Kick-off: desktop CNC router

Schools and small workshops keep asking our catalogue desk for a computer-controlled router for engraving and light cutting in wood, plastics and thin aluminium. We have nothing below the floor-standing machines. Please design a three-axis desktop router. We expect to sell 400 a year.

What it must do:
- Travel 210 x 210 mm over the work and 40 mm in height, at 30 mm/s.
- Carry the customer's spindle: 1.5 kg, 43 mm neck, body up to 50 mm across. The spindle must not sink when the power is off.
- Stand a cut of 30 N in any direction, and 50 N of work and clamps on the bed.
- Take an A4 sheet lying flat, and blocks 30 mm thick under the tool clamp.
- Move in steps of 0.02 mm or finer.

Where it lives:
- On a trolley top 420 mm square, under a shelf 400 mm above it. Without its spindle, no rigid part may pass that outline anywhere in its travel. Cables may loop out behind by 150 mm.
- One teacher lifts it, so 8 kg at most.
- Rooms up to 35 °C, with dust and chips.

What it connects to: our stock 19 V, 4.7 A adapter, and the 25-pin parallel port of the workshop computers.

Safety: a latching stop button at the front takes power from the motors and ends the spindle's command. Releasing it must start nothing.

Money: the catalogue price is 950 euro, so parts and labour must stay under 480 euro.

Means: our own shop has printers, lathes, a press brake, saws, welding, machining centres, a laser and a small moulding machine. Outside we have regular suppliers for castings, rubber, circuit boards, extrusions, springs, gears, plating and paint, and the usual motion catalogues.

**Design reasoning**

**1. What the cut and the trolley ask**

With the cutter at bed height, a 30 N cut acts 154 mm below the axis of the cross beam: 4.6 N m. The spindle adds 15 N at 53 mm, or 0.8 N m. Force is modest; leverage and outline govern the layout.

**2. The work stays still**

A moving bed only as long as the 210 mm travel would sweep 420 mm, the whole trolley top, before it had a frame. So the bed is fixed and a gantry moves over it. The rails are 290 long and the gantry's feet 77, which leaves 213 of travel. The beam spans 286 and the carriage is 72 wide, which leaves 214.

**3. The frame is also the guide**

Bought linear rails would need machined seats on a frame that we must buy anyway. At 480 euro I put the tracks into the frame: each extruded profile has two round tracks, 11 across and 57 apart, with the lead screw midway. Their 5 mm cores take the M6 frame screws. One die makes the side rails. A second makes both beam and column, 446 mm per machine or 178 m a year.

The beam is an open channel, so that rollers, nut and screw run inside it. A closed tube would resist twist better, but would put them all outside. The twist stays open, and I come back to it in the check.

**4. Fourteen rollers, preloaded by the profile**

- Three brass rollers run in each side rail, four in the beam and four in the column. Each turns on two 688 bearings.
- Eight stand on plain axles, which set the place. Six stand on eccentrics with 0.5 mm of throw, which take up play by springing the profile. I aim for about 150 N of preload, to be tested.
- A rearward cut and the spindle's weight load the beam's lower track with (30 + 5,400/23)/2 = 132 N sideways, or 66 N a roller. Against 150 N of preload the contact moves 24° round the track. The groove reaches 50°, so the roller stays on.

**5. Flat plates close the profiles**

End plates, uprights, carriage plate and motor cap are 8 mm 6061, milled. At 400 a year casting patterns would save little, because every seat still needs machining.

The uprights settle the thickness. A 30 N side force gives each leg 15 N over 166.5 mm. At 45.7 wide and 8 thick it sways 15 x 166.5³/(12 x 69,000 x 1,950) = 0.04 mm with its foot held square. At 6 mm it would be 0.10 mm.

Hollow dowels round the frame screws place the plates at the profiles' ends on the tracks. One seat of each pair is round; the other is a slot 1 mm longer, which takes up scatter in the 57 mm spacing.

**6. Screws that hold without a brake**

- A toothed belt would let Z fall without power. A Tr8x2 screw has a lead angle of 5.2°. At 36% efficiency its friction angle is about 9°, so it holds.
- A motor of 200 steps gives 0.01 mm a step.
- 30 mm/s is 900 rpm, where the motor gives about 0.11 N m: 2π x 0.11 x 0.36/0.002 = 124 N. After drag, about 110 N is left on X and Z and 90 N on Y.
- Z needs most: 23 N for column and spindle plus 30 N of cut, or 53 N.
- On X and Z a 6900 bearing takes the thrust that would otherwise reach the motor's own bearings. A 625 carries the far end.

**7. One motor for both sides of the gantry**

One screw in the middle would have to pass under the bed, where the boards lie. Two motors could lose step separately and rack the gantry, and would cost another motor and driver. So each rail has its own screw, and one motor under the bed turns both through an HTD 3M belt, 612 long, at 1:1. Two idlers guide it; one slides in a slot to set the tension.

A guard of bent sheet alone would leave 12.5 mm open below, at both ends and above the two outer pulleys, enough for a finger. So two walls, 8 high, follow its edge on the inside. They end 4.5 short of the rear plate, to pass over the frame screws' heads. Where the big conduit comes out, its fitting fills the space between them. No gap is over 5 mm, but by ISO 13857 a child's fingertip reaches up to 20 mm through a slot of 4 to 6, and the pulleys lie nearer. So the walls must become 8.5 high, which leaves 4 and still clears the 3.3 mm heads.

**8. Tool in front of the beam, slide behind it**

The column slides behind the beam and its holder reaches forward underneath. The tool axis is 53 ahead of the beam's axis and 29 from its front face, so a 50 mm spindle body clears by 4. It also lies above the Y rollers, which stand 3 to 57 ahead, so the cut's vertical force falls between them. The holder is 12 thick, bored 43 H7 and slit for an M5 clamp screw.

**9. A bed that is open at both ends**

An A4 sheet is longer than the 289.5 mm bed. Between their ears the end plates are therefore level with the bed top, as is the belt guard, and the sheet runs out over them. The bed is 6 mm phenolic laminate, routed, with tongues in the rails.

**10. Stop, heat and cables**

- The stop button and a relay, in series, feed the drivers and the tool socket. A restart lock keeps the relay open until the CNC program starts its pulse train.
- Drivers and tool socket are allotted 2.4 and 1.3 A of the adapter's 4.7 A.
- A gap pad leads the drivers' heat into the steel tray and on to the rails.
- A 13 mm conduit, 455 long, arches from the rear plate to an arm on the carriage. Two 7 mm conduits go on to the X and Z motors, clipped into grooves in beam and column.

**Making**

- Profiles: 6063, extruded, faced, reamed, tapped and anodised. The die closes the side rail's slot with a bridge 1.8 thick, milled out afterwards.
- Plates: milled, then powder coated with their seats masked.
- Rollers, nuts and couplings: turned brass. Axles and idler bushes: turned free-cutting steel.
- Belt guard and tray: laser-cut, one bend each.
- Guard walls: milled from 10 mm 6061, to allow the 8.5 height, and left bare.
- Conduit junction: turned acetal, as 400 pairs do not carry a mould.
- Bought: motors, screws, bearings, belt, pulleys, dowels, sealing lips, switches, stop button and conduit.

**Assembly and service**

1. Press bearings into the rollers and dowels into the profiles.
2. Build the carriage; slide in the column; fit the Z screw, holder and motor.
3. Run the carriage into the beam; fit the X screw, the right upright, then the left.
4. Screw the rails to the rear plate and run the gantry in.
5. Fit the tray from below and plug in the leads from above.
6. Fit lips, Y screws, bed and front plate.
7. Bring both gantry sides to one stop; fit the belt, then the guard with its walls screwed in.

The X and Z motors come off alone, because their thrust bearings stay in the plates. With the guard off, belt tension is set from outside with one key.

**Check against the brief**

| Target | Verdict |
|---|---|
| Travel 210 x 210 x 40 | Met: 213 x 214 x 41 |
| 30 mm/s | Met by calculation: at least 87 N is left for a 30 N cut |
| Spindle 1.5 kg, 43 neck, 50 body | Met: Z has 110 N for 53 N |
| Holds without power | Met by calculation; test with vibration |
| Cut of 30 N | Drives and rollers carry it; stiffness to be tested |
| 50 N on the bed | Met: gathered at mid-bed it gives 50 x 222/4/1,737 = 1.6 MPa, and the laminate stands about 100; spread out, it sags the bed about 5 x 50 x 222³/(384 x 9,000 x 5,200) = 0.15 mm |
| A4 sheet | Met: 219 between the ears, 212 between their root fillets |
| 30 mm blocks | Met: 34 under the holder's screw heads |
| Step 0.02 | Met: 0.01 |
| 420 square, 400 high | Met: 367 wide, 358 deep, 350 high at the ends of travel |
| Cable loop 150 | Met only with the machine at the trolley's front edge: at most 114, from the conduit's length; with the base centred it could reach 155. The instructions have yet to show the machine standing at the front edge |
| 8 kg | 7.0 kg estimated; to be weighed |
| 35 °C, dust | Driver temperature to be tested; lips seal the side rails only, so beam and column still need wipers or covers, which the model lacks |
| Adapter, parallel port | Met: 2.4 + 1.3 + 0.1 for the logic = 3.8 A of 4.7; the interface board takes the 25-pin plug |
| Stop button | Met by the circuit; test on every machine |
| 480 euro | Not costed; parts and labour must be priced before the dies are ordered. Served by tracks in the frame, two dies, one Y motor and flat plates |

Weak spots:
- The open beam twists under a forward cut at mid-span. With ends free to warp it would give 2,310 x 143/(26,000 x 5,000) x 154 = 0.4 mm at the bed. The uprights hold the ends partly, so expect less; fine cuts need light passes.
- If the gantry's feet rock freely, the sideways sway rises to 0.17 mm. For twist and sway alike, the brief must still say how far the cutter may yield at 30 N; if less than this, beam walls and uprights must be thicker.
- Beam and column are open toward the carriage and need brushing out.
- The cutter does not reach the rear 61 mm of the bed.
- The idler screw heads end 0.3 mm short of the belt guard.

design.py (build123d, millimetres) builds the pieces and their assembly, and ends with product, the parts list, where each made piece names the folder of its shop programs. Its other words: bodies: what moves as one, the first standing still; joins: how the copies of a body hold; joints: a tree, each at 0 in the pose drawn; holds_by: the pair that keeps a setting, or hand, or load; stops: copies that meet at the end of a range; couples: gears, screws, belts and cables; followers: pushed along until they touch; cables: drawn only; order: each copy with the way it comes from, and how far; show: about six seconds of the product at work; bends: pressed aside as the other moves; carries: the load of its use; yearly: how many are made in a year; spec: the ratings, loads, sizes and flows of such a product; drives: what moves each axis; tools: tool points with their payload; tolerances: datums, sizes and fits that matter, by piece. Part 1 of 3:

FILE: design.py
"""Desktop CNC router, x x 40: fixed bed, moving gantry. The front is +x and the left side -y."""
import functools
import math

from build123d import *
from build123d.topology import SkipClean


# ---- Pose
GANTRY_X = -18  # X screw, from the middle of the rails
CARRIAGE_Y = 40  # Z screw, from the middle of the beam
LIFT = 1  # column, above its lowest place

# ---- Guides, alike on all axes
PLATE = 8
STAND = 10  # plate face to the plane of tracks and lead screw
PORT = 28.5  # lead screw to each track and its M6 port
TRACK_R = 5.5
PORT_D, PORT_THREAD = 5, 20
DOWEL, DOWEL_PROUD = (6.3, 8, 8), 3  # a hollow dowel round each frame screw sets the plate to the tracks: bore, outside, length
DOWEL_SLOT = 1  # the second seat of each pair is so much longer toward the first, and only sets the angle
ROLLER_D, ROLLER_ROOT_D, ROLLER_W = 21, 17, 16
ROLLER_GROOVE_R, ROLLER_RIB_D = 5.55, 14
ROLLER_AT = PORT - TRACK_R - ROLLER_ROOT_D / 2
ROLLER_BEARING, IDLER_BEARING, SCREW_BEARING = (8, 16, 5), (6, 15, 5), (5, 16, 5)  # 688, 696, 625: bore, outside, width
THRUST_BEARING, THRUST_SHIM = (10, 22, 6), (16, 22, 0.2)  # 6900 on a DIN 988 shim, which spare the motor's own bearings
END_SHIM = 0.5  # chosen from 0.3 to 0.7 to take up a screw's end float
ROLLER_RIB = ROLLER_W - 2 * ROLLER_BEARING[2]  # between a roller's two bearings
PRESS = 0.01  # of a bearing in its N7 seat, and of a dowel in its reamed seat
N7 = {16: (-0.023, -0.005), 22: (-0.028, -0.007)}  # ISO 286, by the bearing's outside diameter
RIB_PLACE = 0.02  # either way, on each face of a roller's rib and on the length of its spacer
SEAT_FIT, SPIGOT_ROOM = 0.03, 0.3  # play round a spigot, tenon or dowel, and under its end
ROLLER_SEAT_D, SCREW_SEAT_D, THRUST_SEAT_D = ROLLER_BEARING[1] - PRESS, SCREW_BEARING[1] - PRESS, THRUST_BEARING[1] - PRESS
AXLE_D, AXLE_COLLAR_D, AXLE_BORE, AXLE_SEAT_D, AXLE_SPIGOT = 7.99, 14, 4.2, 8, 2
AXLE_NOSE_D, AXLE_NOSE = 10, 0.4  # the step that bears on the inner ring
AXLE_COLLAR = STAND - ROLLER_W / 2
AXLE_JOURNAL = ROLLER_W - 0.5  # ends inside the outer bearing, so that the cap clamps the inner rings
AXLE_CAP = (4.3, 9.5, 4)  # spacer under the roller screw's head
THROW, ECCENTRIC_FLATS = 0.5, 13  # of the axles that take up a guide's play
NUT_D, NUT_H, NUT_TENON, NUT_SPIGOT = 14, 17, (13, 7), 3  # the tenon keeps the thread in line
NUT_THREAD, NUT_PILOT = 6, 7.5
SCREW_D, LEAD, THREAD_DEPTH, THREAD_ROOT = 8, 2, 1.25, 0.6  # Tr8x2
SHAFT_D, SHAFT_FLAT = 5, 2  # the flat, from the axis
COUPLING_D, COUPLING_L, COUPLING_SET, COUPLING_FLANGE_D, COUPLING_FLANGE = 11, 28, 5, 12, 2
COUPLING_NECK_D, COUPLING_NECK = THRUST_BEARING[0] - 0.2, 5.5  # clear of the 6900's bore, which thus takes thrust only, from the flange
JOURNAL = 10  # of the X and Z screws, in the coupling
LEAD_IN, COUNTERSINK = 0.4, 9  # ISO 10642 M4
CLEAR = {3: 3.4, 4: 4.5, 5: 5.5, 6: 7}  # ISO 273; coarse for M6, which follows its dowel along the slot
PITCH = {2: 0.4, 3: 0.5, 4: 0.7, 5: 0.8, 6: 1}

# ---- Motor: NEMA 17
MOTOR_W, MOTOR_L, MOTOR_HOLES, PILOT_D, PILOT_H = 42.3, 30, 31, 22, 1.8
PILOT_SEAT_D = PILOT_D + SEAT_FIT
COUPLING_GAP = PILOT_H + THRUST_SHIM[2] + THRUST_BEARING[2]  # motor's face to the coupling's shoulder
FRONT_BELL, REAR_BELL, BELL_CORNER, STACK_CORNER, BELL_LAP = 9, 9, 4, 7.5, 1.5
SHAFT_FRONT, SHAFT_REAR, MOTOR_THREAD = 24, 10, 5
MOTOR_SPACER = 6  # sets the Y motor back, so that its shaft ends inside the guard
MOTOR_HEAD_D, MOTOR_HEAD_DEPTH = 6, 4  # counterbores of the mounting screws

# ---- Base
FOOT_D, FOOT_H, FOOT_AT = 20, 5, (120, 146)
RAIL_L, RAIL_TOP, RAIL_IN, RAIL_OUT = 290, 86, 111, 169
RAIL_R_OUT, RAIL_R_IN, WALL = 10, 15, 3
OUTER_RIBS, INNER_RIBS, RIB_DEPTH = (55.5, 7, 3.4), (63, 5, 2.5), 1.2  # three grooves: middle height, pitch, width
SLOT_W, LIP_Z, LIP_SET, LIP_BEAD, LIP_T = 14, 82.5, 2.5, 2.8, 1
SLOT_BRIDGE = 1.8
LIP_PARTING = 45
BED_TOP, BED_T, BED_W, BED_PLAY, BED_GAP = 54, 6, 230, 0.4, 0.5  # the play, beside each edge, lets the laminate swell
BED_TONGUE, BED_TONGUE_W, BED_SLOT = 5.4, 5, 5.5  # both are milled, so that the sheet's own thickness doesn't count
BED_SLOT_STOCK, BED_SLOT_BACK = 0.3, 2  # left on each face by the extrusion die, and the wall behind
STRIP, STRIP_L, STRIP_SQUEEZE = 3, 210, 0.2  # rubber behind the bed clamps it against the front plate
BED_L, BED_REBATE = RAIL_L - BED_GAP, STRIP * (1 - STRIP_SQUEEZE) - BED_GAP
SPAN = 286  # between the uprights
Y_SCREW_Y, Y_SCREW_Z = SPAN / 2 - STAND, 41.5
END_MARGIN, EAR_R_OUT, EAR_R_IN, EAR_ROOT = 1.5, 11.5, 16.5, 3.5
END_THROUGH_D = 13.5
STOP_AT, STOP_HOLE, STOP_HEAD_D, STOP_STROKE = (90, 29), 16.2, 29, 4

# ---- Belt drive, in the rear plate's y and z
Y_MOTOR_AT, IDLERS_AT, IDLER_SLOT = (-86, 26), ((-108.5, 28.5), (-59.5, 30.5)), 5  # for a belt of 612, which slips in between idlers and flanges
PULLEY_TEETH, BELT_PITCH, BELT_W, BELT_BACK, BELT_TOOTH = 20, 3, 6, 1.2, 1.1
PULLEY_R = PULLEY_TEETH * BELT_PITCH / math.tau - 0.38  # HTD 3M
PULLEY_FLANGE_D, PULLEY_FLANGE, PULLEY_HUB_D, PULLEY_L = 22, 0.7, 12, 12.2
BELT_PLANE, PULLEY_SET = 7.5, 1.8  # belt and set screws, behind the rear plate
PULLEY_END = BELT_PLANE + BELT_W / 2 + 0.2 + PULLEY_FLANGE
IDLER_COLLAR, IDLER_JOURNAL = BELT_PLANE - IDLER_BEARING[2] / 2, IDLER_BEARING[2] - 0.1
BUSH_D, BUSH_COLLAR_D = 5.99, 8
NUT_CHANNEL_W, NUT_CHANNEL_L, NUT_CHANNEL_DEPTH = 7.2, IDLER_SLOT + 3, 3  # holds the tension nut's flats, so that one key sets the belt from outside
GUARD_T, GUARD_GAP, GUARD_HALF, GUARD_FLANGE_HALF, GUARD_BOTTOM = 1.5, 12.5, 156, 120, 10.5
GUARD_ARCH = ((-57, 20, 3), (-50, 27.5, 3), (108, 27.5, 4))  # clears plugs and lamps, and passes close round the conduit's fitting
GUARD_EAR_TOPS, GUARD_EYE_AT, GUARD_EYE = (68, 57), (145, 61), 5  # right and left; the right ear shields the Y switch, whose wires pass through it
GUARD_WALL_W = 3  # two walls, flush with the guard's edge, keep fingers out; the conduit's fitting fills the space between their ends
LEFT_WALL_WAY = ((-58.5, 12), (-154.5, 12), (-154.5, 55.5), (-123.5, 55.5))
RIGHT_WALL_WAY = ((123.5, 54), (123.5, 66.5), (154.5, 66.5), (154.5, 12), (109.5, 12), (109.5, 29), (-48.5, 29))
LEFT_WALL_SCREWS, RIGHT_WALL_SCREWS = ((-120, 14.5), (-152, 45)), ((152, 45), (112, 20), (-36, 31.5))
WALL_SCREWS = LEFT_WALL_SCREWS + RIGHT_WALL_SCREWS
SPACERS_AT, SPACER_D = ((-147, 23), (0, 44.5), (147, 23)), 7
TRUNK_AT, TRUNK_D, TRUNK_ROOT_D, TRUNK_BORE, TRUNK_PITCH = (-45, 16), 13, 11, 9.6, 2.4
FITTING_THREAD, FITTING_PITCH, FITTING_L, FITTING_SOCKET = 16, 1.5, 15, 10  # locks into the big conduit's ribs
Y_SWITCH_AT, Y_SWITCH_CLAMP, Y_LEAD_AT = (147, 63), 5.7, (101, 23)
SWITCH_WASHER = (3.2, 9, 0.8)

# ---- Electronics
TRAY_T, TRAY_FRONT, TRAY_HALF, TRAY_WALL_HALF, TRAY_WALL_TOP, TRAY_SETBACK = 1, -24, 122, 109, 47, 8
TRAY_SCREW_X, TRAY_SCREW_Y, TRAY_NOTCH = (-130, -40), 117, 45
STANDOFF_D, STANDOFF_H, BOARD_T, BOARD_X = 4.2, 6, 1.6, -RAIL_L / 2 + 0.5
BOARD_Z = FOOT_H - TRAY_T + STANDOFF_H
CONTROL_Y, CONTROL_SIZE, CONTROL_HOLES = 29, (112, 78), ((24, 5), (24, 69), (107, 5), (107, 69))
INTERFACE_Y, INTERFACE_SIZE, INTERFACE_HOLES = -31, (52, 58), ((22, 5), (22, 53), (47, 5), (47, 53))
PARALLEL_Y, TOOL_PORT_Y, JACK_Y, SOCKET_Z = -2, 54, 88, BOARD_Z + BOARD_T + 6.4
WINDOWS, WINDOW_H, JACK_HOLE = ((PARALLEL_Y, 57), (TOOL_PORT_Y, 43)), 17, 12  # hoods of D-sub 25 and D-sub 15 plugs
LAMPS_Y, LAMP_Z, LAMP_HOLE = (98.5, 104), BOARD_Z + BOARD_T + 2, 3
D_SUB_LUGS, D_SUB_SPAN = 9.12, {15: 33.3, 25: 47.1}  # IEC 60807: fixing holes, from the board's edge and apart
VENT, VENT_PITCH, VENT_ROWS = (30, 3), 8, ((-75, -24, 6), (-75, -80, 6))  # x, y and count of each row; the tray is whole from the drivers to the right rail
GROMMET_HOLE, LEAD_GROMMET_HOLE = 8, 5.5
SOCKETS = {"Y motor": (50, 6), "X motor": (71, 6), "Z motor": (92, 6), "X switch": (71, 51), "Z switch": (60, 51), "Y switch": (62, 68),
           "stop": (98, 58), "ribbon": (32, 46)}  # on the control board
DRIVER_RISE = 16  # each driver, from its motor's socket
THERMAL_PAD = (60, 25, 6)  # squeezed between the board and the tray, under the three drivers
THERMAL_PAD_AT = (BOARD_X + SOCKETS["X motor"][0], CONTROL_Y + SOCKETS["X motor"][1] + DRIVER_RISE)
PLUG_PITCH = 3.5  # of the screw plugs, which go on a lead after it is threaded
INTERFACE_HEADER = (SOCKETS["ribbon"][0], 43)

# ---- Gantry; u is forward of the X screw and w above it
X_SCREW_Z = 208
BEAM_HALF, BEAM_BACK, BEAM_OPEN, BEAM_R = 36, 24, -9, 16
GROOVE_AT, GROOVE_W, GROOVE_FLOOR_W, GROOVE_DEPTH, GROOVE_R = 3.3, 8.8, 10.6, 2.2, 0.4
BEAD_W, BEAD_H, BEAD_SPAN = 2, 0.8, 12.2  # along each edge of the groove, clear of the clips' feet
CONDUIT_D, CONDUIT_ROOT_D, CONDUIT_BORE, CONDUIT_PITCH, CONDUIT_BEND = 7, 5.8, 4.6, 2.2, 13
CONDUIT_AT = BEAM_HALF - GROOVE_DEPTH + CONDUIT_D / 2
EYE_R, EYE_HOLE, EYE_AT = 6.7, 7.7, CONDUIT_AT + 0.2
MARGIN, BUMP_W, BUMP_H = 1.2, 9.5, 1.5  # plates stand proud of the section that they close
UPRIGHT_REAR, UPRIGHT_SHOULDER, SHOULDER_R = -20.5, 22.3, 8
REAR_KNEE, FRONT_KNEE, KNEE_R, ANKLE = -65, -50, 45, -117
FOOT_REAR, FOOT_FRONT, FOOT_BOTTOM = -8.5, 68.5, -190
FOOT_MID, FOOT_AXIS = (FOOT_REAR + FOOT_FRONT) / 2, Y_SCREW_Z - X_SCREW_Z
Y_ROLLER_SPAN = 54
Y_ROLLERS = [(FOOT_MID + i * Y_ROLLER_SPAN / 2, FOOT_AXIS + j * ROLLER_AT) for i, j in ((-1, -1), (1, -1), (0, 1))]
Y_NUT_AT = (FOOT_MID + Y_ROLLER_SPAN / 4, FOOT_AXIS)
SIGHT_HOLE = 9
CLIPS_Y, CLIP_WIRE, CLIP_SPLAY, X_CONDUIT_END = (-119.5, -84.5, -73.5), 0.8, 14, -30

# ---- Carriage; v is right of the Z screw
CARRIAGE_TOP, CARRIAGE_HIP, CARRIAGE_BOTTOM, CARRIAGE_TAIL = 42, -34, -66, (-22, 26)
STOP_BOSS = (15, 24)  # from and to in v
ARM_EYE, ARM_EYE_R, ARM_HEEL, ARM_ROOT = (-77, 79.5), 12.5, (-70, 23.5), -40
X_ROLLER_SPAN, Z_ROLLER_HEIGHTS = 50, (31, -50)
X_ROLLERS = [(i * X_ROLLER_SPAN / 2, j * ROLLER_AT) for j in (-1, 1) for i in (-1, 1)]
Z_ROLLERS = [(i * ROLLER_AT, w) for i in (-1, 1) for w in Z_ROLLER_HEIGHTS]
X_NUT_AT, Z_NUT_AT = (8, 0), (0, -21)
SWITCH_L, SWITCH_T, SWITCH_H, SWITCH_HOLES, SWITCH_HOLE_DOWN = 12.8, 5.8, 6.5, 6.5, 5  # subminiature switch
SWITCH_SETBACK, SWITCH_STROKE, PLUNGER_D = 0.7, 1.4, 2.2  # it trips half-way to the hard stop
TERMINAL_PITCH, TERMINAL_L, WIRE_D = 5.08, 3, 0.9  # the outer terminals are closed at rest
SWITCH_POCKET = (15, 13, 5.5)  # in the rear face
ARM_LEAN, ARM_RUN, WIRE_FORK = 25, 50, (-18, 11)  # the switch leads' groove runs down the arm and forks
ARM_KNEE = (ARM_EYE[0] + ARM_RUN * math.sin(math.radians(ARM_LEAN)), ARM_EYE[1] - ARM_RUN * math.cos(math.radians(ARM_LEAN)))
X_WIRE_WAY = (ARM_EYE, ARM_KNEE, (-30, 27), (WIRE_FORK[0], 18), WIRE_FORK, (-25, 4))
Z_WIRE_WAY = (WIRE_FORK, (-11, -12), (-11, -30), (0, -41), (0, -55))
WIRE_GROOVE_W, WIRE_GROOVES = 4, ((X_WIRE_WAY, 2.8), (Z_WIRE_WAY, 1.5))  # each with its depth
LEAD_HOLE, TAPE = 2.6, (9, 10, 0.2)  # the leads' way out of the junction's neck, and the patches over their groove
JUNCTION_D, JUNCTION_REAR, JUNCTION_FRONT = 24, 30, 20
JUNCTION_THREAD, JUNCTION_PITCH, JUNCTION_SCREWED, JUNCTION_BORE, JUNCTION_SOCKET = 16, 1, 6, 10, 10.5
Z_OUTLET, X_OUTLET = 13, 13  # from the eye
OUTLET_D, INLET_D = CONDUIT_D - 0.3, TRUNK_D + 0.2  # the outlets grip the small conduits' ribs
INLET_LIP_D, INLET_LIP = TRUNK_D - 0.8, 0.8  # snaps in between two ribs of the big conduit
Z_OUTLET_LEAN = 20
TRUNK_BEND, TRUNK_LEAN, TRUNK_RIBS = 137, 15.5, 42  # of the big conduit, as it leaves the junction
DROP_BEND, DROP_LEAN, DROP_RIBS, DROP_HELD = 60, 20, 17, 5  # of the Z conduit, likewise

# ---- Column
COLUMN_L, COLUMN_LOWEST = 160, 101
Z_SCREW_U = -2 * STAND - PLATE
CAP_NOSE, CAP_NOSE_HALF, CAP_WAIST = -22, 19, (-15.5, 22)
HOLDER_T, HOLDER_HALF, TOOL_AT, TOOL_BORE, RING_D = 12, 35.5, -81, 43, 56  # 43 H7 Euro neck
LUG, CLAMP_SLIT, CLAMP_AT, CLAMP_THREAD, SPOT_FACE = 10, 2, 29, 13, 10
HOLDER_HEAD_D, HOLDER_HEAD_DEPTH = 12, 2.5  # the heads are partly sunk, to pass over the rear plate's ears
COLUMN_CLIP, Z_CONDUIT_END = 125.5, 122  # above the column's foot

# ---- Worked out
END_X = RAIL_L / 2 + PLATE
Y_SWITCH_DEPTH = PLATE - SWITCH_SETBACK
Y_SWITCH_SUNK = Y_SWITCH_DEPTH - SWITCH_H
COLUMN_Z = COLUMN_LOWEST + LIFT
Y_RANGE = [-RAIL_L / 2 - FOOT_REAR - GANTRY_X, RAIL_L / 2 - FOOT_FRONT - GANTRY_X]
X_RANGE = [-SPAN / 2 + BEAM_HALF - CARRIAGE_Y, SPAN / 2 - BEAM_HALF - CARRIAGE_Y]
Z_RANGE = [-LIFT, X_SCREW_Z + CARRIAGE_BOTTOM - COLUMN_Z]
SCREW_START = COUPLING_GAP + COUPLING_L - JOURNAL  # X and Z screws, from the motor's face
Y_SCREW_OUT = PULLEY_END - 0.4  # behind the rear plate
# The round seat lies at the plain rollers' track, so that one track places both lead screw and nut: the left one in the column, the lower one in rails and beam
PORTS = ((0, PORT), (0, -PORT))
LOWER_FIRST = PORTS[::-1]
MOTOR_SQUARE = [(i * MOTOR_HOLES / 2, j * MOTOR_HOLES / 2) for i in (-1, 1) for j in (-1, 1)]
Y_SCREWS = ((-Y_SCREW_Y, Y_SCREW_Z), (Y_SCREW_Y, Y_SCREW_Z))
END_SCREWS = [(y, z + h) for y, z in Y_SCREWS for _, h in LOWER_FIRST]
Y_MOTOR_SCREWS = [(Y_MOTOR_AT[0] + a, Y_MOTOR_AT[1] + b) for a, b in MOTOR_SQUARE]
Y_SWITCH_SCREW = (Y_SWITCH_AT[0], Y_SWITCH_AT[1] + Y_SWITCH_CLAMP)
X_SWITCH_AT, Z_SWITCH_AT = (-BEAM_HALF + SWITCH_SETBACK, 0), (0, CARRIAGE_BOTTOM + SWITCH_SETBACK)
SWITCH_SCREWS = [(X_SWITCH_AT[0] + SWITCH_HOLE_DOWN, s * SWITCH_HOLES / 2) for s in (-1, 1)]
SWITCH_SCREWS += [(s * SWITCH_HOLES / 2, Z_SWITCH_AT[1] + SWITCH_HOLE_DOWN) for s in (-1, 1)]
# A guide's first two rollers stand on plain axles, and those of the other track on eccentrics, whose throw lies along the travel
Y_SEATS, X_SEATS, Z_SEATS = [rollers[:2] + [(a + i * THROW, b + j * THROW) for a, b in rollers[2:]]
                             for rollers, (i, j) in ((Y_ROLLERS, (1, 0)), (X_ROLLERS, (1, 0)), (Z_ROLLERS, (0, -1)))]
DOWEL_SEAT = DOWEL[2] - DOWEL_PROUD
STANDOFFS = [(BOARD_X + a, y + b) for y, holes in ((CONTROL_Y, CONTROL_HOLES), (INTERFACE_Y, INTERFACE_HOLES)) for a, b in holes]
TRAY_SCREWS = [(x, s * TRAY_SCREW_Y) for s in (-1, 1) for x in TRAY_SCREW_X]
UP, DOWN = (Align.CENTER, Align.CENTER, Align.MIN), (Align.CENTER, Align.CENTER, Align.MAX)


# ---- Features that several pieces share
def top(points, z=PLATE):
    """Places on a plate's upper face."""
    return [Location((x, y, z)) for x, y in points]


def under(points, z=0):
    """Places on a plate's lower face, looking out of it."""
    return [Location((x, y, z), (180, 0, 0)) for x, y in points]


def facing(origin, out):
    return Plane(origin, z_dir=out).location


def holes(places, d, depth, lead_in=0):
    """Flat-bottomed holes into the piece being built, with a 45 degree lead-in."""
    with Locations(*places):
        Cylinder(d / 2, depth, align=DOWN, mode=Mode.SUBTRACT)
        if lead_in:
            Cone(d / 2, d / 2 + lead_in, lead_in, align=DOWN, mode=Mode.SUBTRACT)


def rounded(corners):
    """A face from corners (x, y) or (x, y, radius)."""
    with BuildSketch() as face:
        Polygon(*[c[:2] for c in corners], align=None)
        for x, y, radius in (c for c in corners if len(c) == 3):
            fillet(face.vertices().sort_by_distance((x, y, 0))[0], radius)
    shape = face.sketch.face()
    return shape if shape.normal_at().Z > 0 else -shape


def turned(corners):
    """A half section (radius, z), ready to be revolved about Z."""
    return Plane.XZ * rounded(corners)


def near(sketch, *points):
    return [sketch.vertices().sort_by_distance((x, y, 0))[0] for x, y in points]


def roller_seats(places):
    holes(places, 4, PLATE)
    holes(places, AXLE_SEAT_D, AXLE_SPIGOT + SPIGOT_ROOM, LEAD_IN)


def dowel_slot(grow=0):
    """The outline of a pair's second seat; the first lies along Y."""
    with BuildSketch() as outline:
        SlotCenterToCenter(DOWEL_SLOT, DOWEL[1] + SEAT_FIT + grow, rotation=90)
    return outline.face()


def dowel_seats(places):
    """A round seat and a slot for each profile's pair of dowels."""
    holes(places[::2], DOWEL[1] + SEAT_FIT, DOWEL_PROUD + SPIGOT_ROOM, LEAD_IN)
    for place in places[1::2]:
        extrude(place * dowel_slot(), -DOWEL_PROUD - SPIGOT_ROOM, mode=Mode.SUBTRACT)
        loft([place * dowel_slot(2 * LEAD_IN), place * Pos(Z=-LEAD_IN) * dowel_slot()], mode=Mode.SUBTRACT)


def tenon(grow=0):
    """The outline of a lead nut's seat; the thread runs along X."""
    with BuildSketch() as outline:
        SlotOverall(NUT_TENON[0] + grow, NUT_TENON[1] + grow, rotation=90)
    return outline.face()


def nut_seat(near_face, far_face, turn=0):
    place = near_face[0] * Rot(Z=turn)
    extrude(place * tenon(), -NUT_SPIGOT - SPIGOT_ROOM, mode=Mode.SUBTRACT)
    loft([place * tenon(2 * LEAD_IN), place * Pos(Z=-LEAD_IN) * tenon()], mode=Mode.SUBTRACT)
    holes(far_face, CLEAR[4], PLATE, (COUNTERSINK - CLEAR[4]) / 2)


def motor_seat(motor_face, head_face, depth=PLATE):
    holes(motor_face, PILOT_SEAT_D, depth, LEAD_IN)
    holes(head_face, CLEAR[3], PLATE)
    holes(head_face, MOTOR_HEAD_D, MOTOR_HEAD_DEPTH)


def direct_motor_seat():
    """The motor stands on the upper face; the thrust bearing is pressed in flush from below."""
    motor_seat(top([(0, 0)]), under(MOTOR_SQUARE), PLATE - THRUST_BEARING[2])
    holes(under([(0, 0)]), THRUST_SEAT_D, PLATE, LEAD_IN)


def bearing_seat(places, relief_d, relief_depth):
    holes(places, SCREW_SEAT_D, SCREW_BEARING[2], LEAD_IN)
    holes(places, relief_d, relief_depth)


# ---- Extrusions
BED_SLOT_Z, BED_SLOT_DEPTH = BED_TOP - BED_TONGUE + BED_SLOT / 2 - Y_SCREW_Z, BED_W / 2 + BED_PLAY - RAIL_IN


def rail_section(stock=0):
    """About the lead screw: X outward, Y up. The stock is milled out of the bed's slot."""
    inner, outer = RAIL_IN - Y_SCREW_Y, RAIL_OUT - Y_SCREW_Y
    floor, roof, bed = FOOT_H - Y_SCREW_Z, RAIL_TOP - Y_SCREW_Z, BED_SLOT_Z
    back, slot, lip = inner + BED_SLOT_DEPTH + BED_SLOT_BACK, STAND + PLATE / 2, LIP_Z - Y_SCREW_Z
    jaw, bulge = 2 * lip - roof - 0.5, BED_SLOT / 2 + WALL
    with BuildSketch() as section:
        add(rounded([(inner, floor, 1.5), (outer, floor, 1.5), (outer, roof, RAIL_R_OUT), (inner, roof, RAIL_R_IN)]))
        add(rounded([  # the chamber
            (inner + WALL, floor + WALL, 1.5), (-4, floor + WALL, 0.8), (-4, -PORT), (4, -PORT), (4, floor + WALL, 0.8),
            (outer - WALL, floor + WALL, 1.5), (outer - WALL, jaw, 3), (slot + SLOT_W / 2, jaw, 0.5), (slot + SLOT_W / 2, roof),
            (slot - SLOT_W / 2, roof), (slot - SLOT_W / 2, jaw, 0.5), (2, jaw, 1), (2, PORT), (-2, PORT), (-2, roof - WALL, 1.5),
            (inner + WALL, roof - WALL, RAIL_R_IN - WALL), (inner + WALL, bed + bulge, 1), (back, bed + bulge, 2),
            (back, bed - bulge, 2), (inner + WALL, bed - bulge, 1)]), mode=Mode.SUBTRACT)
        with Locations(*PORTS):
            Circle(TRACK_R)
            Circle(PORT_D / 2, mode=Mode.SUBTRACT)
        with Locations((inner, bed)):
            Rectangle(2 * (BED_SLOT_DEPTH - stock), BED_SLOT - 2 * stock, mode=Mode.SUBTRACT)
        for x, (z, pitch, width) in ((outer, OUTER_RIBS), (inner, INNER_RIBS)):
            with Locations((x, z - Y_SCREW_Z)), GridLocations(0, pitch, 1, 3):
                RectangleRounded(2 * RIB_DEPTH, width, 0.5, mode=Mode.SUBTRACT)
        with Locations((slot, lip)):  # keyhole grooves of the lips
            Rectangle(SLOT_W + 2 * LIP_SET, LIP_T + 0.6, mode=Mode.SUBTRACT)
            with GridLocations(SLOT_W + 2 * LIP_SET, 0, 2, 1):
                Circle(LIP_BEAD / 2 + 0.1, mode=Mode.SUBTRACT)
    return section.sketch


def channel_section():
    """Beam and column, about the lead screw: open toward -X, the cable groove at +Y."""
    lip, shelf, back, groove = BEAM_HALF - 2, BEAM_HALF - 5, BEAM_BACK - WALL, BEAM_HALF - GROOVE_DEPTH
    side = [(BEAM_OPEN, lip, 0.6), (-3.5, lip, 0.8), (-3.5, PORT), (3.5, PORT), (3.5, shelf), (back, shelf, 10),
            (back, 9, 0.8), (back - 3, 9, 0.8), (back - 3, 6.5, 0.8), (back, 6.5, 0.8)]
    with BuildSketch() as section:
        add(rounded([(BEAM_OPEN, -BEAM_HALF, 0.6), (BEAM_BACK, -BEAM_HALF, BEAM_R), (BEAM_BACK, BEAM_HALF, BEAM_R - 0.5), (BEAM_OPEN, BEAM_HALF, 0.6),
                     *side, *[(c[0], -c[1], *c[2:]) for c in side[::-1]]]))
        with Locations(*PORTS):
            Circle(TRACK_R)
            Circle(PORT_D / 2, mode=Mode.SUBTRACT)
        with Locations((GROOVE_AT, BEAM_HALF)), GridLocations(BEAD_SPAN, 0, 2, 1):
            RectangleRounded(BEAD_W, 2 * BEAD_H, 0.5)
        add(rounded([(GROOVE_AT - GROOVE_FLOOR_W / 2, groove, GROOVE_R), (GROOVE_AT + GROOVE_FLOOR_W / 2, groove, GROOVE_R),
                     (GROOVE_AT + GROOVE_W / 2, BEAM_HALF), (GROOVE_AT - GROOVE_W / 2, BEAM_HALF)]), mode=Mode.SUBTRACT)
        fillet(near(section, *[(GROOVE_AT + s * GROOVE_W / 2, BEAM_HALF) for s in (-1, 1)]), GROOVE_R)
    return section.sketch


def slot_bridge():
    """Closes the rail's slot in the extrusion die; it is milled out afterwards."""
    return Pos(STAND + PLATE / 2, RAIL_TOP - Y_SCREW_Z - SLOT_BRIDGE / 2) * Rectangle(SLOT_W, SLOT_BRIDGE)


def tapped_ports(start, end):
    mouths = under(PORTS, start) + top(PORTS, end)
    holes(mouths, 6, PORT_THREAD)
    holes(mouths, DOWEL[1], DOWEL_SEAT + 0.5, LEAD_IN)


RAIL_FLOOR_HOLES = [(TRAY_SCREW_Y - Y_SCREW_Y, FOOT_H - Y_SCREW_Z, s * x) for x in TRAY_SCREW_X for s in (-1, 1)]


def make_side_rail():
    with BuildPart() as rail:
        extrude(rail_section(), RAIL_L / 2, both=True)
        tapped_ports(-RAIL_L / 2, RAIL_L / 2)
        holes([facing(p, (0, -1, 0)) for p in RAIL_FLOOR_HOLES], 3, WALL)
    return rail.part


def make_cross_beam():
    with BuildPart() as beam:
        extrude(channel_section(), SPAN)
        tapped_ports(0, SPAN)
    return beam.part


def make_column():
    with BuildPart() as column:
        extrude(channel_section(), COLUMN_L)
        tapped_ports(0, COLUMN_L)
    return column.part


# ---- End plates: X is the machine's y, Y its z
def end_outline():
    outer, inner, ear = RAIL_OUT + END_MARGIN, RAIL_IN - END_MARGIN, RAIL_TOP + END_MARGIN
    half = [(outer, FOOT_H, 2), (outer, ear, EAR_R_OUT), (inner, ear, EAR_R_IN), (inner, BED_TOP, EAR_ROOT)]
    return rounded(half + [(-x, y, r) for x, y, r in half[::-1]])


def make_front_plate():
    with BuildPart() as plate:
        extrude(end_outline(), PLATE)
        holes(top(END_SCREWS), CLEAR[6], PLATE)
        dowel_seats(under(END_SCREWS))
        bearing_seat(under(Y_SCREWS), END_THROUGH_D, SCREW_BEARING[2] + 1)
        holes(top([STOP_AT]), STOP_HOLE, PLATE)
    return plate.part


def socket_windows():
    return [Pos(y, SOCKET_Z) * rounded([(i * w / 2, j * WINDOW_H / 2, 4) for i, j in ((-1, -1), (1, -1), (1, 1), (-1, 1))]) for y, w in WINDOWS]


def idler_slot():
    with BuildSketch() as slot, Locations(IDLERS_AT[1]):
        SlotCenterToCenter(IDLER_SLOT, CLEAR[4], rotation=90)
    return slot.face()


def nut_channel():
    with BuildSketch() as channel, Locations(IDLERS_AT[1]):
        SlotCenterToCenter(NUT_CHANNEL_L, NUT_CHANNEL_W, rotation=90)
    return channel.face()


def y_switch_pocket():
    with BuildSketch() as pocket, Locations(Y_SWITCH_AT):
        SlotOverall(SWITCH_L + SWITCH_T + 0.4, SWITCH_T + 0.2)
    return pocket.face()


def make_rear_plate():
    with BuildPart() as plate:
        extrude(end_outline(), PLATE)
        holes(top(END_SCREWS), CLEAR[6], PLATE)
        dowel_seats(top(END_SCREWS))
        bearing_seat(top(Y_SCREWS), END_THROUGH_D, PLATE)
        motor_seat(top([Y_MOTOR_AT]), under(Y_MOTOR_SCREWS))
        holes(top([IDLERS_AT[0], *SPACERS_AT]), 4, PLATE)
        holes(top([TRUNK_AT]), FITTING_THREAD, PLATE)
        holes(top([(JACK_Y, SOCKET_Z)]), JACK_HOLE, PLATE)
        holes(top([Y_LEAD_AT]), LEAD_GROMMET_HOLE, PLATE)
        holes(top([(y, LAMP_Z) for y in LAMPS_Y]), LAMP_HOLE, PLATE)
        holes(top([Y_SWITCH_AT, Y_SWITCH_SCREW]), 3, PLATE)  # plunger and clamp screw
        with BuildSketch():
            add([*socket_windows(), idler_slot()])
        extrude(amount=PLATE, mode=Mode.SUBTRACT)
        extrude(Pos(Z=PLATE) * nut_channel(), -NUT_CHANNEL_DEPTH, mode=Mode.SUBTRACT)
        extrude(y_switch_pocket(), Y_SWITCH_DEPTH, mode=Mode.SUBTRACT)
        holes(under([Y_SWITCH_SCREW]), SWITCH_WASHER[1] + 0.5, Y_SWITCH_SUNK)
    return plate.part


def make_bed():
    """The underside's front edge is on the Y axis."""
    with BuildPart() as bed:
        Box(BED_L, BED_W, BED_T, align=(Align.MAX, Align.CENTER, Align.MIN))
        with Locations((-BED_L, 0, 0)):  # rebate of the rubber strip
            Box(BED_REBATE, BED_W, STRIP + 0.5, align=(Align.MIN, Align.CENTER, Align.MIN), mode=Mode.SUBTRACT)
        with GridLocations(0, BED_W, 1, 2):  # tongues
            Box(BED_L, 2 * BED_TONGUE_W, BED_T - BED_TONGUE, align=(Align.MAX, Align.CENTER, Align.MIN), mode=Mode.SUBTRACT)
    return bed.part


# ---- Uprights: X is u, Y is w, and +Z looks to the machine's left
def bump(edge):
    """The tab that closes the cable groove, on an edge at that height."""
    return [(GROOVE_AT + BUMP_W / 2 + BUMP_H, edge, 3), (GROOVE_AT + BUMP_W / 2, edge + BUMP_H, 2),
            (GROOVE_AT - BUMP_W / 2, edge + BUMP_H, 2), (GROOVE_AT - BUMP_W / 2 - BUMP_H, edge, 3)]


def with_eye(outline):
    """Adds the conduit's eye to a plate that closes the channel section."""
    with BuildSketch() as sketch:
        add(outline)
        with Locations((GROOVE_AT, EYE_AT)):
            Circle(EYE_R)
        fillet(near(sketch, (GROOVE_AT - EYE_R, EYE_AT), (GROOVE_AT + EYE_R, EYE_AT)), 2.2)
    return sketch.sketch.face()


def upright_outline(left):
    front, crown = BEAM_BACK + MARGIN, BEAM_HALF + MARGIN
    leg = [(UPRIGHT_REAR, REAR_KNEE, KNEE_R), (FOOT_REAR, ANKLE, 10), (FOOT_REAR, FOOT_BOTTOM, 3), (FOOT_FRONT, FOOT_BOTTOM, 3),
           (FOOT_FRONT, ANKLE, 5), (front, FRONT_KNEE, KNEE_R)]
    if left:
        return with_eye(rounded([*leg, (front, crown, BEAM_R + MARGIN), (BEAM_OPEN, crown, 1), (BEAM_OPEN, UPRIGHT_SHOULDER, 2.2), (UPRIGHT_REAR, UPRIGHT_SHOULDER, SHOULDER_R)]))
    return rounded([*leg, (front, crown, BEAM_R - 2), *bump(crown), (UPRIGHT_REAR, crown, SHOULDER_R + 4)])


def upright_seats(inner, outer):
    dowel_seats(inner(LOWER_FIRST))
    roller_seats(inner(Y_SEATS))
    nut_seat(inner([Y_NUT_AT]), outer([Y_NUT_AT]))


def make_left_upright():
    with BuildPart() as upright:
        extrude(upright_outline(left=True), PLATE)
        holes(top(PORTS), CLEAR[6], PLATE)
        holes(top([(GROOVE_AT, EYE_AT)]), EYE_HOLE, PLATE)
        direct_motor_seat()
        upright_seats(under, top)
    return upright.part


def make_right_upright():
    with BuildPart() as upright:
        extrude(upright_outline(left=False), PLATE)
        holes(top(PORTS), CLEAR[6], PLATE)
        bearing_seat(top([(0, 0)]), END_THROUGH_D, SCREW_BEARING[2] + 0.5)
        holes(top([(0, 0)]), SIGHT_HOLE, PLATE)
        upright_seats(top, under)
    return upright.part


# ---- Carriage plate: X is v, Y is w, and +Z looks forward
def carriage_outline():
    stop = COLUMN_LOWEST + COLUMN_L - X_SCREW_Z
    neck = [(ARM_EYE[0] + s * 8, ARM_EYE[1] + s * 4) for s in (1, -1)]
    with BuildSketch() as sketch:
        add(rounded([(-BEAM_HALF, CARRIAGE_HIP, 4), (CARRIAGE_TAIL[0], CARRIAGE_BOTTOM, 2), (CARRIAGE_TAIL[1], CARRIAGE_BOTTOM, 4), (BEAM_HALF, CARRIAGE_HIP, 4),
                     (BEAM_HALF, CARRIAGE_TOP, 7), (STOP_BOSS[1], CARRIAGE_TOP, 3.5), (STOP_BOSS[1], stop, 2), (STOP_BOSS[0], stop, 2), (STOP_BOSS[0], CARRIAGE_TOP, 3.5),
                     (ARM_ROOT, CARRIAGE_TOP, 15), *neck, (*ARM_HEEL, 5), (-BEAM_HALF, ARM_HEEL[1], 2.2)]))
        with Locations(ARM_EYE):
            Circle(ARM_EYE_R)
        fillet(near(sketch, (ARM_EYE[0] + ARM_EYE_R, ARM_EYE[1] - 1), (ARM_EYE[0] - 6, ARM_EYE[1] - 11)), 6)
    return sketch.sketch.face()


def switch_pockets():
    """Open at the edge that each switch looks over"""
    wide, deep, _ = SWITCH_POCKET
    pocket = rounded([(-wide / 2, -4), (wide / 2, -4), (wide / 2, deep, 2.5), (-wide / 2, deep, 2.5)])
    return [Pos(X=-BEAM_HALF) * Rot(Z=-90) * pocket, Pos(Y=CARRIAGE_BOTTOM) * pocket]


def legs(way):
    """The straight runs of a groove, each as its two ends."""
    return [(Vector(a), Vector(b)) for a, b in zip(way, way[1:])]


def make_carriage_plate():
    with BuildPart() as plate:
        extrude(carriage_outline(), PLATE)
        holes(top([ARM_EYE]), JUNCTION_THREAD + 0.2, PLATE)
        roller_seats(top(X_SEATS) + under(Z_SEATS))
        nut_seat(top([X_NUT_AT]), under([X_NUT_AT]))
        nut_seat(under([Z_NUT_AT]), top([Z_NUT_AT]), 90)
        with BuildSketch():
            add(switch_pockets())
        extrude(amount=SWITCH_POCKET[2], mode=Mode.SUBTRACT)
        for way, depth in WIRE_GROOVES:
            with BuildSketch():
                for a, b in legs(way):
                    SlotCenterPoint((a + b) / 2, b, WIRE_GROOVE_W)
            extrude(amount=depth, mode=Mode.SUBTRACT)
        holes(top(SWITCH_SCREWS), 2, PLATE)
    return plate.part


# ---- Cap and holder, in the column's section: +X rearward, +Y to the left
def cap_outline():
    back, side = BEAM_BACK + MARGIN, BEAM_HALF + MARGIN
    half = [(back, side, BEAM_R + MARGIN), (BEAM_OPEN, side, 1), (*CAP_WAIST, 4), (CAP_NOSE, CAP_NOSE_HALF, 1)]
    return with_eye(rounded(half + [(x, -y, r) for x, y, r in half[::-1]]))


def make_motor_cap():
    with BuildPart() as cap:
        extrude(cap_outline(), PLATE)
        holes(top(PORTS), CLEAR[6], PLATE)
        holes(top([(GROOVE_AT, EYE_AT)]), EYE_HOLE, PLATE)
        direct_motor_seat()
        dowel_seats(under(PORTS))
    return cap.part


def holder_outline():
    back, side, lug = BEAM_BACK + MARGIN, BEAM_HALF + MARGIN, TOOL_AT - LUG
    shoulder = math.sqrt((RING_D / 2) ** 2 - LUG ** 2)
    with BuildSketch() as sketch:
        add(rounded([(back, -side, BEAM_R + MARGIN), (back, side, BEAM_R - 2), *bump(side)[:3], (BEAM_OPEN + 2, HOLDER_HALF, 3), (lug, HOLDER_HALF, 0.5),
                     (lug, -HOLDER_HALF, 0.5), (BEAM_OPEN + 2, -HOLDER_HALF, 3), (BEAM_OPEN + 6, -side, 3)]))
        with Locations((TOOL_AT, 0)):
            Circle(RING_D / 2)
        fillet(near(sketch, (lug, shoulder), (lug, -shoulder)), 2.2)
    return sketch.sketch.face()


CLAMP_MOUTH = (TOOL_AT - LUG, -CLAMP_AT, HOLDER_T / 2)


def make_tool_holder():
    with BuildPart() as holder:
        extrude(holder_outline(), HOLDER_T)
        holes(top([(TOOL_AT, 0)], HOLDER_T), TOOL_BORE, HOLDER_T, LEAD_IN)
        holes(top(PORTS, HOLDER_T), CLEAR[6], HOLDER_T)
        dowel_seats(top(PORTS, HOLDER_T))
        holes(under(PORTS), HOLDER_HEAD_D, HOLDER_HEAD_DEPTH)
        bearing_seat(top([(0, 0)], HOLDER_T), END_THROUGH_D, SCREW_BEARING[2] + 1)
        with Locations((TOOL_AT, 0, 0)):
            Box(CLAMP_SLIT, RING_D, HOLDER_T, align=(Align.CENTER, Align.MAX, Align.MIN), mode=Mode.SUBTRACT)
        mouth = [facing(CLAMP_MOUTH, (-1, 0, 0))]
        holes([mouth[0] * Pos(Z=LUG)], SPOT_FACE, LUG)
        holes(mouth, CLEAR[5], LUG)
        holes(mouth, 5, LUG + CLAMP_THREAD)
        holes(mouth, 5 - PITCH[5], LUG + CLAMP_THREAD + 3)
    return holder.part


def make_motor_spacer():
    """The motor's face is at z = 0; the spigot enters the rear plate."""
    with BuildPart() as spacer:
        extrude(motor_square(BELL_CORNER), MOTOR_SPACER)
        Cylinder(PILOT_D / 2, PLATE, align=UP)
        chamfer(spacer.edges().group_by(Axis.Z)[-1], LEAD_IN)
        holes(top([(0, 0)]), END_THROUGH_D, PLATE)
        holes(under([(0, 0)]), PILOT_SEAT_D, PILOT_H + SPIGOT_ROOM, LEAD_IN)
        holes(top(MOTOR_SQUARE), CLEAR[3], PLATE)
    return spacer.part


# ---- Turned pieces
def make_track_roller():
    half, bore, rib = ROLLER_W / 2, ROLLER_SEAT_D / 2, ROLLER_RIB / 2
    side = [(ROLLER_D / 2, half), (bore + LEAD_IN, half), (bore, half - LEAD_IN), (bore, rib), (ROLLER_RIB_D / 2, rib)]
    with BuildPart() as roller:
        revolve(turned(side + [(r, -z) for r, z in side[::-1]]), Axis.Z)
        Torus(ROLLER_ROOT_D / 2 + ROLLER_GROOVE_R, ROLLER_GROOVE_R, mode=Mode.SUBTRACT)
    return roller.part


AXLE_SPIGOT_D, AXLE_SHOULDER, AXLE_END = AXLE_SEAT_D - SEAT_FIT, AXLE_COLLAR - AXLE_NOSE, AXLE_COLLAR + AXLE_JOURNAL


def axle_on_collar(throw):
    """Adds the journal, and that far off its axis the spigot and the screw's bore."""
    r, spigot = AXLE_D / 2, AXLE_SPIGOT_D / 2
    revolve(turned([(0, AXLE_SHOULDER), (AXLE_NOSE_D / 2, AXLE_SHOULDER), (AXLE_NOSE_D / 2, AXLE_COLLAR), (r, AXLE_COLLAR),
                    (r, AXLE_END - 0.3), (r - 0.3, AXLE_END), (0, AXLE_END)]), Axis.Z)
    revolve(Pos(X=throw) * turned([(0, -AXLE_SPIGOT), (spigot - 0.3, -AXLE_SPIGOT), (spigot, 0.3 - AXLE_SPIGOT), (spigot, 0), (0, 0)]), Axis((throw, 0, 0), (0, 0, 1)))
    holes(top([(throw, 0)], AXLE_END), AXLE_BORE, AXLE_END + AXLE_SPIGOT)


def make_roller_axle():
    with BuildPart() as axle:
        Cylinder(AXLE_COLLAR_D / 2, AXLE_SHOULDER, align=UP)
        axle_on_collar(0)
    return axle.part


def make_eccentric_axle():
    """A thin spanner turns it by its collar."""
    with BuildPart() as axle:
        with BuildSketch():
            RegularPolygon(ECCENTRIC_FLATS / 2, 6, major_radius=False)
        extrude(amount=AXLE_SHOULDER)
        axle_on_collar(THROW)
    return axle.part


def make_idler_bush():
    r, end = BUSH_D / 2, IDLER_COLLAR + IDLER_JOURNAL
    with BuildPart() as bush:
        revolve(turned([(AXLE_BORE / 2, 0), (BUSH_COLLAR_D / 2, 0), (BUSH_COLLAR_D / 2, IDLER_COLLAR), (r, IDLER_COLLAR),
                        (r, end - 0.3), (r - 0.3, end), (AXLE_BORE / 2, end)]), Axis.Z)
    return bush.part


def make_guard_spacer():
    with BuildPart() as spacer:
        Cylinder(SPACER_D / 2, GUARD_GAP, align=UP)
        Hole(AXLE_BORE / 2)
    return spacer.part


def make_lead_nut():
    """Stands on its plate at z = 0; the Tr8x2 thread runs along X."""
    with BuildPart() as nut:
        revolve(turned([(0, 0), (NUT_D / 2, 0), (NUT_D / 2, NUT_H - 0.5), (NUT_D / 2 - 0.5, NUT_H), (0, NUT_H)]), Axis.Z)
        extrude(tenon(-SEAT_FIT), -NUT_SPIGOT)
        chamfer(nut.edges().group_by(Axis.Z)[0], 0.25)
        holes([facing((NUT_D / 2, 0, STAND), (1, 0, 0))], SCREW_D, NUT_D)
        holes(under([(0, 0)], -NUT_SPIGOT), 4, NUT_THREAD)
        holes(under([(0, 0)], -NUT_SPIGOT), 4 - PITCH[4], NUT_PILOT - 0.3)
    return nut.part


COUPLING_SETS = (COUPLING_SET, COUPLING_L - COUPLING_SET)

def make_coupling():
    """Its shoulder bears on the thrust bearing at z = 0."""
    r, neck = SHAFT_D / 2, COUPLING_NECK_D / 2
    with BuildPart() as coupling:
        revolve(turned([(r + 0.3, -COUPLING_NECK), (neck - LEAD_IN, -COUPLING_NECK), (neck, LEAD_IN - COUPLING_NECK), (neck, 0),
                        (COUPLING_FLANGE_D / 2, 0), (COUPLING_FLANGE_D / 2, COUPLING_FLANGE), (COUPLING_D / 2, COUPLING_FLANGE),
                        (COUPLING_D / 2, COUPLING_L), (r + 0.3, COUPLING_L), (r, COUPLING_L - 0.3), (r, 0.3 - COUPLING_NECK)]), Axis.Z)
        holes([facing((COUPLING_D / 2, 0, z), (1, 0, 0)) for z in COUPLING_SETS], 3, COUPLING_D / 2)
    return coupling.part


LEAD_HOLE_DEPTH = WIRE_GROOVES[0][1] / 2
LEAD_HOLE_AT = Rot(Z=-Z_OUTLET_LEAN - ARM_LEAN) * facing((JUNCTION_THREAD / 2, 0, -LEAD_HOLE_DEPTH), (1, 0, 0))


def make_rear_junction():
    """Bears on the eye at z = 0; its threaded neck points to -Z and its outlet to +X."""
    r, neck = JUNCTION_D / 2, -PLATE - JUNCTION_SCREWED
    with BuildPart() as half:
        revolve(turned([(JUNCTION_BORE / 2, neck), (JUNCTION_THREAD / 2 - 0.6, neck), (JUNCTION_THREAD / 2, neck + 0.6), (JUNCTION_THREAD / 2, 0), (r, 0),
                        (r, JUNCTION_REAR - 0.8), (r - 0.8, JUNCTION_REAR), (INLET_LIP_D / 2 + LEAD_IN, JUNCTION_REAR),
                        (INLET_LIP_D / 2, JUNCTION_REAR - LEAD_IN), (INLET_LIP_D / 2, JUNCTION_REAR - INLET_LIP), (INLET_D / 2, JUNCTION_REAR - INLET_LIP),
                        (INLET_D / 2, JUNCTION_REAR - JUNCTION_SOCKET), (JUNCTION_BORE / 2, JUNCTION_REAR - JUNCTION_SOCKET)]), Axis.Z)
        holes([facing((r, 0, Z_OUTLET), (1, 0, 0))], OUTLET_D, r)
        holes([LEAD_HOLE_AT], LEAD_HOLE, JUNCTION_THREAD / 2)
    return half.part


FRONT_JUNCTION_DEPTH = JUNCTION_FRONT - 2


def make_front_junction():
    """Bears on the eye at z = 0; its outlet points to +X."""
    r = JUNCTION_D / 2
    with BuildPart() as half:
        revolve(turned([(0, 0), (r, 0), (r, JUNCTION_FRONT - 0.8), (r - 0.8, JUNCTION_FRONT), (0, JUNCTION_FRONT)]), Axis.Z)
        holes(under([(0, 0)]), JUNCTION_THREAD, JUNCTION_SCREWED + 1.5)
        holes(under([(0, 0)]), JUNCTION_THREAD - JUNCTION_PITCH, FRONT_JUNCTION_DEPTH)
        holes([facing((r, 0, X_OUTLET), (1, 0, 0))], OUTLET_D, r)
    return half.part


# ---- Sheet and wire
def guard_outline(top_edge):
    """The guard's face in the machine's y and z, with its flange's strip running up to top_edge."""
    relief, r = BED_TOP - 2 * GUARD_T - 1.5, GUARD_WALL_W / 2
    right, left = [[(GUARD_HALF, GUARD_BOTTOM, r), (GUARD_HALF, ear, r), (GUARD_FLANGE_HALF + 2, ear, r),
                    (GUARD_FLANGE_HALF + 2, relief, 0.9), (GUARD_FLANGE_HALF, relief, 0.9), (GUARD_FLANGE_HALF, top_edge)]
                   for ear in GUARD_EAR_TOPS]
    arch = [(GUARD_ARCH[0][0], GUARD_BOTTOM, r), *GUARD_ARCH, (GUARD_ARCH[-1][0], GUARD_BOTTOM, r)]
    return rounded(right + [(-c[0], *c[1:]) for c in left[::-1]] + arch)


def bend_section(leg, t):
    """A right-angle bend of inside radius t and its leg, from the flat's underside at the origin, up toward +Y."""
    with BuildSketch() as bend:
        with BuildLine():
            Polyline((0, 0), (0, t))
            RadiusArc((0, t), (t, 2 * t), -t)
            Polyline((t, 2 * t), (t, leg), (2 * t, leg), (2 * t, 2 * t))
            RadiusArc((2 * t, 2 * t), (0, 0), 2 * t)
        make_face()
    return bend.sketch


GUARD_LEG = GUARD_T + GUARD_GAP - 0.2


def make_belt_guard():
    with BuildPart() as guard:
        extrude(guard_outline(BED_TOP - 2 * GUARD_T), GUARD_T)
        extrude(Plane.YZ * Pos(BED_TOP - 2 * GUARD_T, 0) * bend_section(GUARD_LEG, GUARD_T), GUARD_FLANGE_HALF, both=True)
        holes(top(SPACERS_AT, GUARD_T), CLEAR[4], GUARD_T)
        holes(top([GUARD_EYE_AT], GUARD_T), GUARD_EYE, GUARD_T)
        holes(top(WALL_SCREWS, GUARD_T), CLEAR[3], GUARD_T)
    return guard.part


def guard_wall(way, screws):
    """Stands on the guard's inner face at z = 0."""
    with BuildPart() as wall:
        with BuildSketch():
            for a, b in legs(way):
                SlotCenterPoint((a + b) / 2, b, GUARD_WALL_W)
            with Locations(*screws):
                Circle(SPACER_D / 2)
        extrude(amount=PLATE)
        holes(under(screws), 3, PLATE)
    return wall.part


def make_left_guard_wall():
    return guard_wall(LEFT_WALL_WAY, LEFT_WALL_SCREWS)


def make_right_guard_wall():
    return guard_wall(RIGHT_WALL_WAY, RIGHT_WALL_SCREWS)


TRAY_LEG = TRAY_WALL_TOP - FOOT_H + TRAY_T
VENTS = [(x, y + (k - (count - 1) / 2) * VENT_PITCH) for x, y, count in VENT_ROWS for k in range(count)]


def tray_outline(front):
    side = [(-END_X, -TRAY_HALF, 4), (TRAY_FRONT - TRAY_SETBACK, -TRAY_HALF, 4), (TRAY_FRONT - TRAY_SETBACK, -TRAY_WALL_HALF, 2), (front, -TRAY_WALL_HALF)]
    near_y, far_y, end = Y_MOTOR_AT[0] + TRAY_NOTCH / 2, Y_MOTOR_AT[0] - TRAY_NOTCH / 2, MOTOR_SPACER + MOTOR_L + 2 - RAIL_L / 2
    notch = [(-END_X, near_y, 2), (end, near_y, 1), (end, far_y, 1), (-END_X, far_y, 2)]  # round the Y motor
    return rounded(side + [(c[0], -c[1], *c[2:]) for c in side[::-1]] + notch)


def make_tray():
    with BuildPart() as tray:
        extrude(tray_outline(TRAY_FRONT - 2 * TRAY_T), TRAY_T)
        extrude(Plane.XZ * Pos(TRAY_FRONT - 2 * TRAY_T, 0) * bend_section(TRAY_LEG, TRAY_T), TRAY_WALL_HALF, both=True)
        holes(top(TRAY_SCREWS, TRAY_T), CLEAR[3], TRAY_T)
        holes(top(STANDOFFS, TRAY_T), STANDOFF_D, TRAY_T)
        holes([facing((TRAY_FRONT, STOP_AT[0], STOP_AT[1] - FOOT_H + TRAY_T), (1, 0, 0))], GROMMET_HOLE, TRAY_T)
        with BuildSketch(), Locations(*VENTS):
            SlotOverall(*VENT)
        extrude(amount=TRAY_T, mode=Mode.SUBTRACT)
    return tray.part


CLIP_R, CLIP_LEG = (CONDUIT_D + CLIP_WIRE) / 2 - 0.03, 3.9


def clip_points():
    """Foot and shoulder of the clip's +X leg, about the conduit's axis."""
    a = math.radians(CLIP_SPLAY)
    shoulder = Vector(CLIP_R * math.cos(a), CLIP_R * math.sin(a))
    return shoulder + Vector(math.sin(a), -math.cos(a)) * CLIP_LEG, shoulder


def make_conduit_clip():
    foot, shoulder = clip_points()
    with BuildPart() as clip:
        with BuildLine() as wire:
            Line(foot, shoulder)
            ThreePointArc(shoulder, (0, CLIP_R), (-shoulder.X, shoulder.Y))
            Line((-shoulder.X, shoulder.Y), (-foot.X, foot.Y))
        with BuildSketch(Plane(foot, z_dir=shoulder - foot)):
            Circle(CLIP_WIRE / 2)
        sweep(path=wire.line)
    return clip.part


def bare_board(size, mounting, socket_y, socket_span):
    with BuildPart() as board:
        Box(*size, BOARD_T, align=Align.MIN)
        holes(top([*mounting, *[(D_SUB_LUGS, socket_y + s * socket_span / 2) for s in (-1, 1)]], BOARD_T), 3.2, BOARD_T)
    return board.part


def make_control_board():
    return bare_board(CONTROL_SIZE, CONTROL_HOLES, TOOL_PORT_Y - CONTROL_Y, D_SUB_SPAN[15])


def make_interface_board():
    return bare_board(INTERFACE_SIZE, INTERFACE_HOLES, PARALLEL_Y - INTERFACE_Y, D_SUB_SPAN[25])


# ---- Bought: the motor, face at z = 0, shaft up, leads toward +Y
def motor_square(corner):
    with BuildSketch() as square:
        Rectangle(MOTOR_W, MOTOR_W)
        chamfer(square.vertices(), corner)
    return square.sketch


def stack_cross():
    """The stack's faces, which reach a little further into the bells than its corners do."""
    with BuildSketch() as cross:
        for turn in (0, 90):
            Rectangle(MOTOR_W, MOTOR_W - 2 * STACK_CORNER, rotation=turn)
    return cross.sketch


def make_motor_front_bell():
    with BuildPart() as bell:
        extrude(motor_square(BELL_CORNER), -FRONT_BELL - BELL_LAP / 2)
        extrude(Pos(Z=BELL_LAP / 2 - FRONT_BELL) * stack_cross(), -BELL_LAP, mode=Mode.SUBTRACT)
        Cylinder(PILOT_D / 2 - 0.02, PILOT_H, align=UP)
        Hole(SHAFT_D / 2 + 0.02)
        holes(top(MOTOR_SQUARE, 0), 3, MOTOR_THREAD + 1)
    return bell.part


def make_motor_rear_bell():
    back = -MOTOR_L
    with BuildPart() as bell:
        extrude(Pos(Z=back) * motor_square(BELL_CORNER), REAR_BELL + BELL_LAP / 2)
        chamfer(bell.edges().group_by(Axis.Z)[0], 0.5)
        extrude(Pos(Z=back + REAR_BELL - BELL_LAP / 2) * stack_cross(), BELL_LAP, mode=Mode.SUBTRACT)
        Hole(SHAFT_D / 2 + 0.02, MOTOR_L)
        holes(under([(0, 0)], back), 10.3, 2.5)
        holes(under(MOTOR_SQUARE, back), 3.1, MOTOR_L)
        holes(under(MOTOR_SQUARE, back), 6.2, 3, 0.5)
        holes(under([(-9.5, 0), (9.5, 0)], back), 2.5, 4, 0.3)
        with Locations((0, MOTOR_W / 2, back + 5.5)):
            Box(8, 8, 6, mode=Mode.SUBTRACT)
    return bell.part


def make_motor_stator():
    """The laminated stack with its four tie screws."""
    low, high = REAR_BELL - MOTOR_L, -FRONT_BELL
    with BuildPart() as stator:
        extrude(Pos(Z=low + BELL_LAP / 2) * motor_square(STACK_CORNER - 1.5), high - low - BELL_LAP)
        extrude(Pos(Z=low - BELL_LAP / 2) * stack_cross(), high - low + BELL_LAP)
        Hole(11.2, MOTOR_L)
        with Locations(*top(MOTOR_SQUARE, 0.8 - MOTOR_L)):
            Cylinder(2.9, 2.2, align=UP)
            Cylinder(1.5, REAR_BELL + 2, align=UP)
            for turn in (0, 90):
                Box(3.4, 0.8, 1.4, rotation=(0, 0, turn), align=UP, mode=Mode.SUBTRACT)
    return stator.part


def shaft_flat(start, length):
    with Locations((SHAFT_FLAT, 0, start)):
        Box(SHAFT_D, SHAFT_D, length, align=(Align.MIN, Align.CENTER, Align.MIN), mode=Mode.SUBTRACT)


def make_motor_rotor():
    r, tail, low, high = SHAFT_D / 2 - 0.005, -MOTOR_L - SHAFT_REAR, REAR_BELL - MOTOR_L - 0.6, 0.6 - FRONT_BELL
    with BuildPart() as rotor:
        revolve(turned([(0, tail + 1.5), (1.1, tail), (r - 0.5, tail), (r, tail + 0.5), (r, low), (11, low), (11, high), (r, high),
                        (r, SHAFT_FRONT - 0.3), (r - 0.3, SHAFT_FRONT), (0, SHAFT_FRONT)]), Axis.Z)
        shaft_flat(SHAFT_FRONT - 15, 15)
    return rotor.part


# ---- Bought: drive parts
@functools.cache
def thread_length(turns):
    """So many turns of the trapezoidal thread."""
    crest, root = SCREW_D / 2 + 0.1, SCREW_D / 2 - THREAD_DEPTH
    flare = THREAD_ROOT / 2 + (crest - root) * math.tan(math.radians(15))
    with BuildPart() as rod:
        Cylinder(SCREW_D / 2, turns * LEAD, align=UP)
        with BuildSketch(Plane.XZ, mode=Mode.PRIVATE) as gap:
            Polygon((crest, -flare), (crest, flare), (root, THREAD_ROOT / 2), (root, -THREAD_ROOT / 2), align=None)
        turn = sweep(gap.sketch, Edge.make_helix(LEAD, LEAD, SCREW_D / 2), is_frenet=True, mode=Mode.PRIVATE)
        with Locations(*[(0, 0, k * LEAD) for k in range(-1, turns + 1)]):
            add(turn, mode=Mode.SUBTRACT)
    return rod.solid()
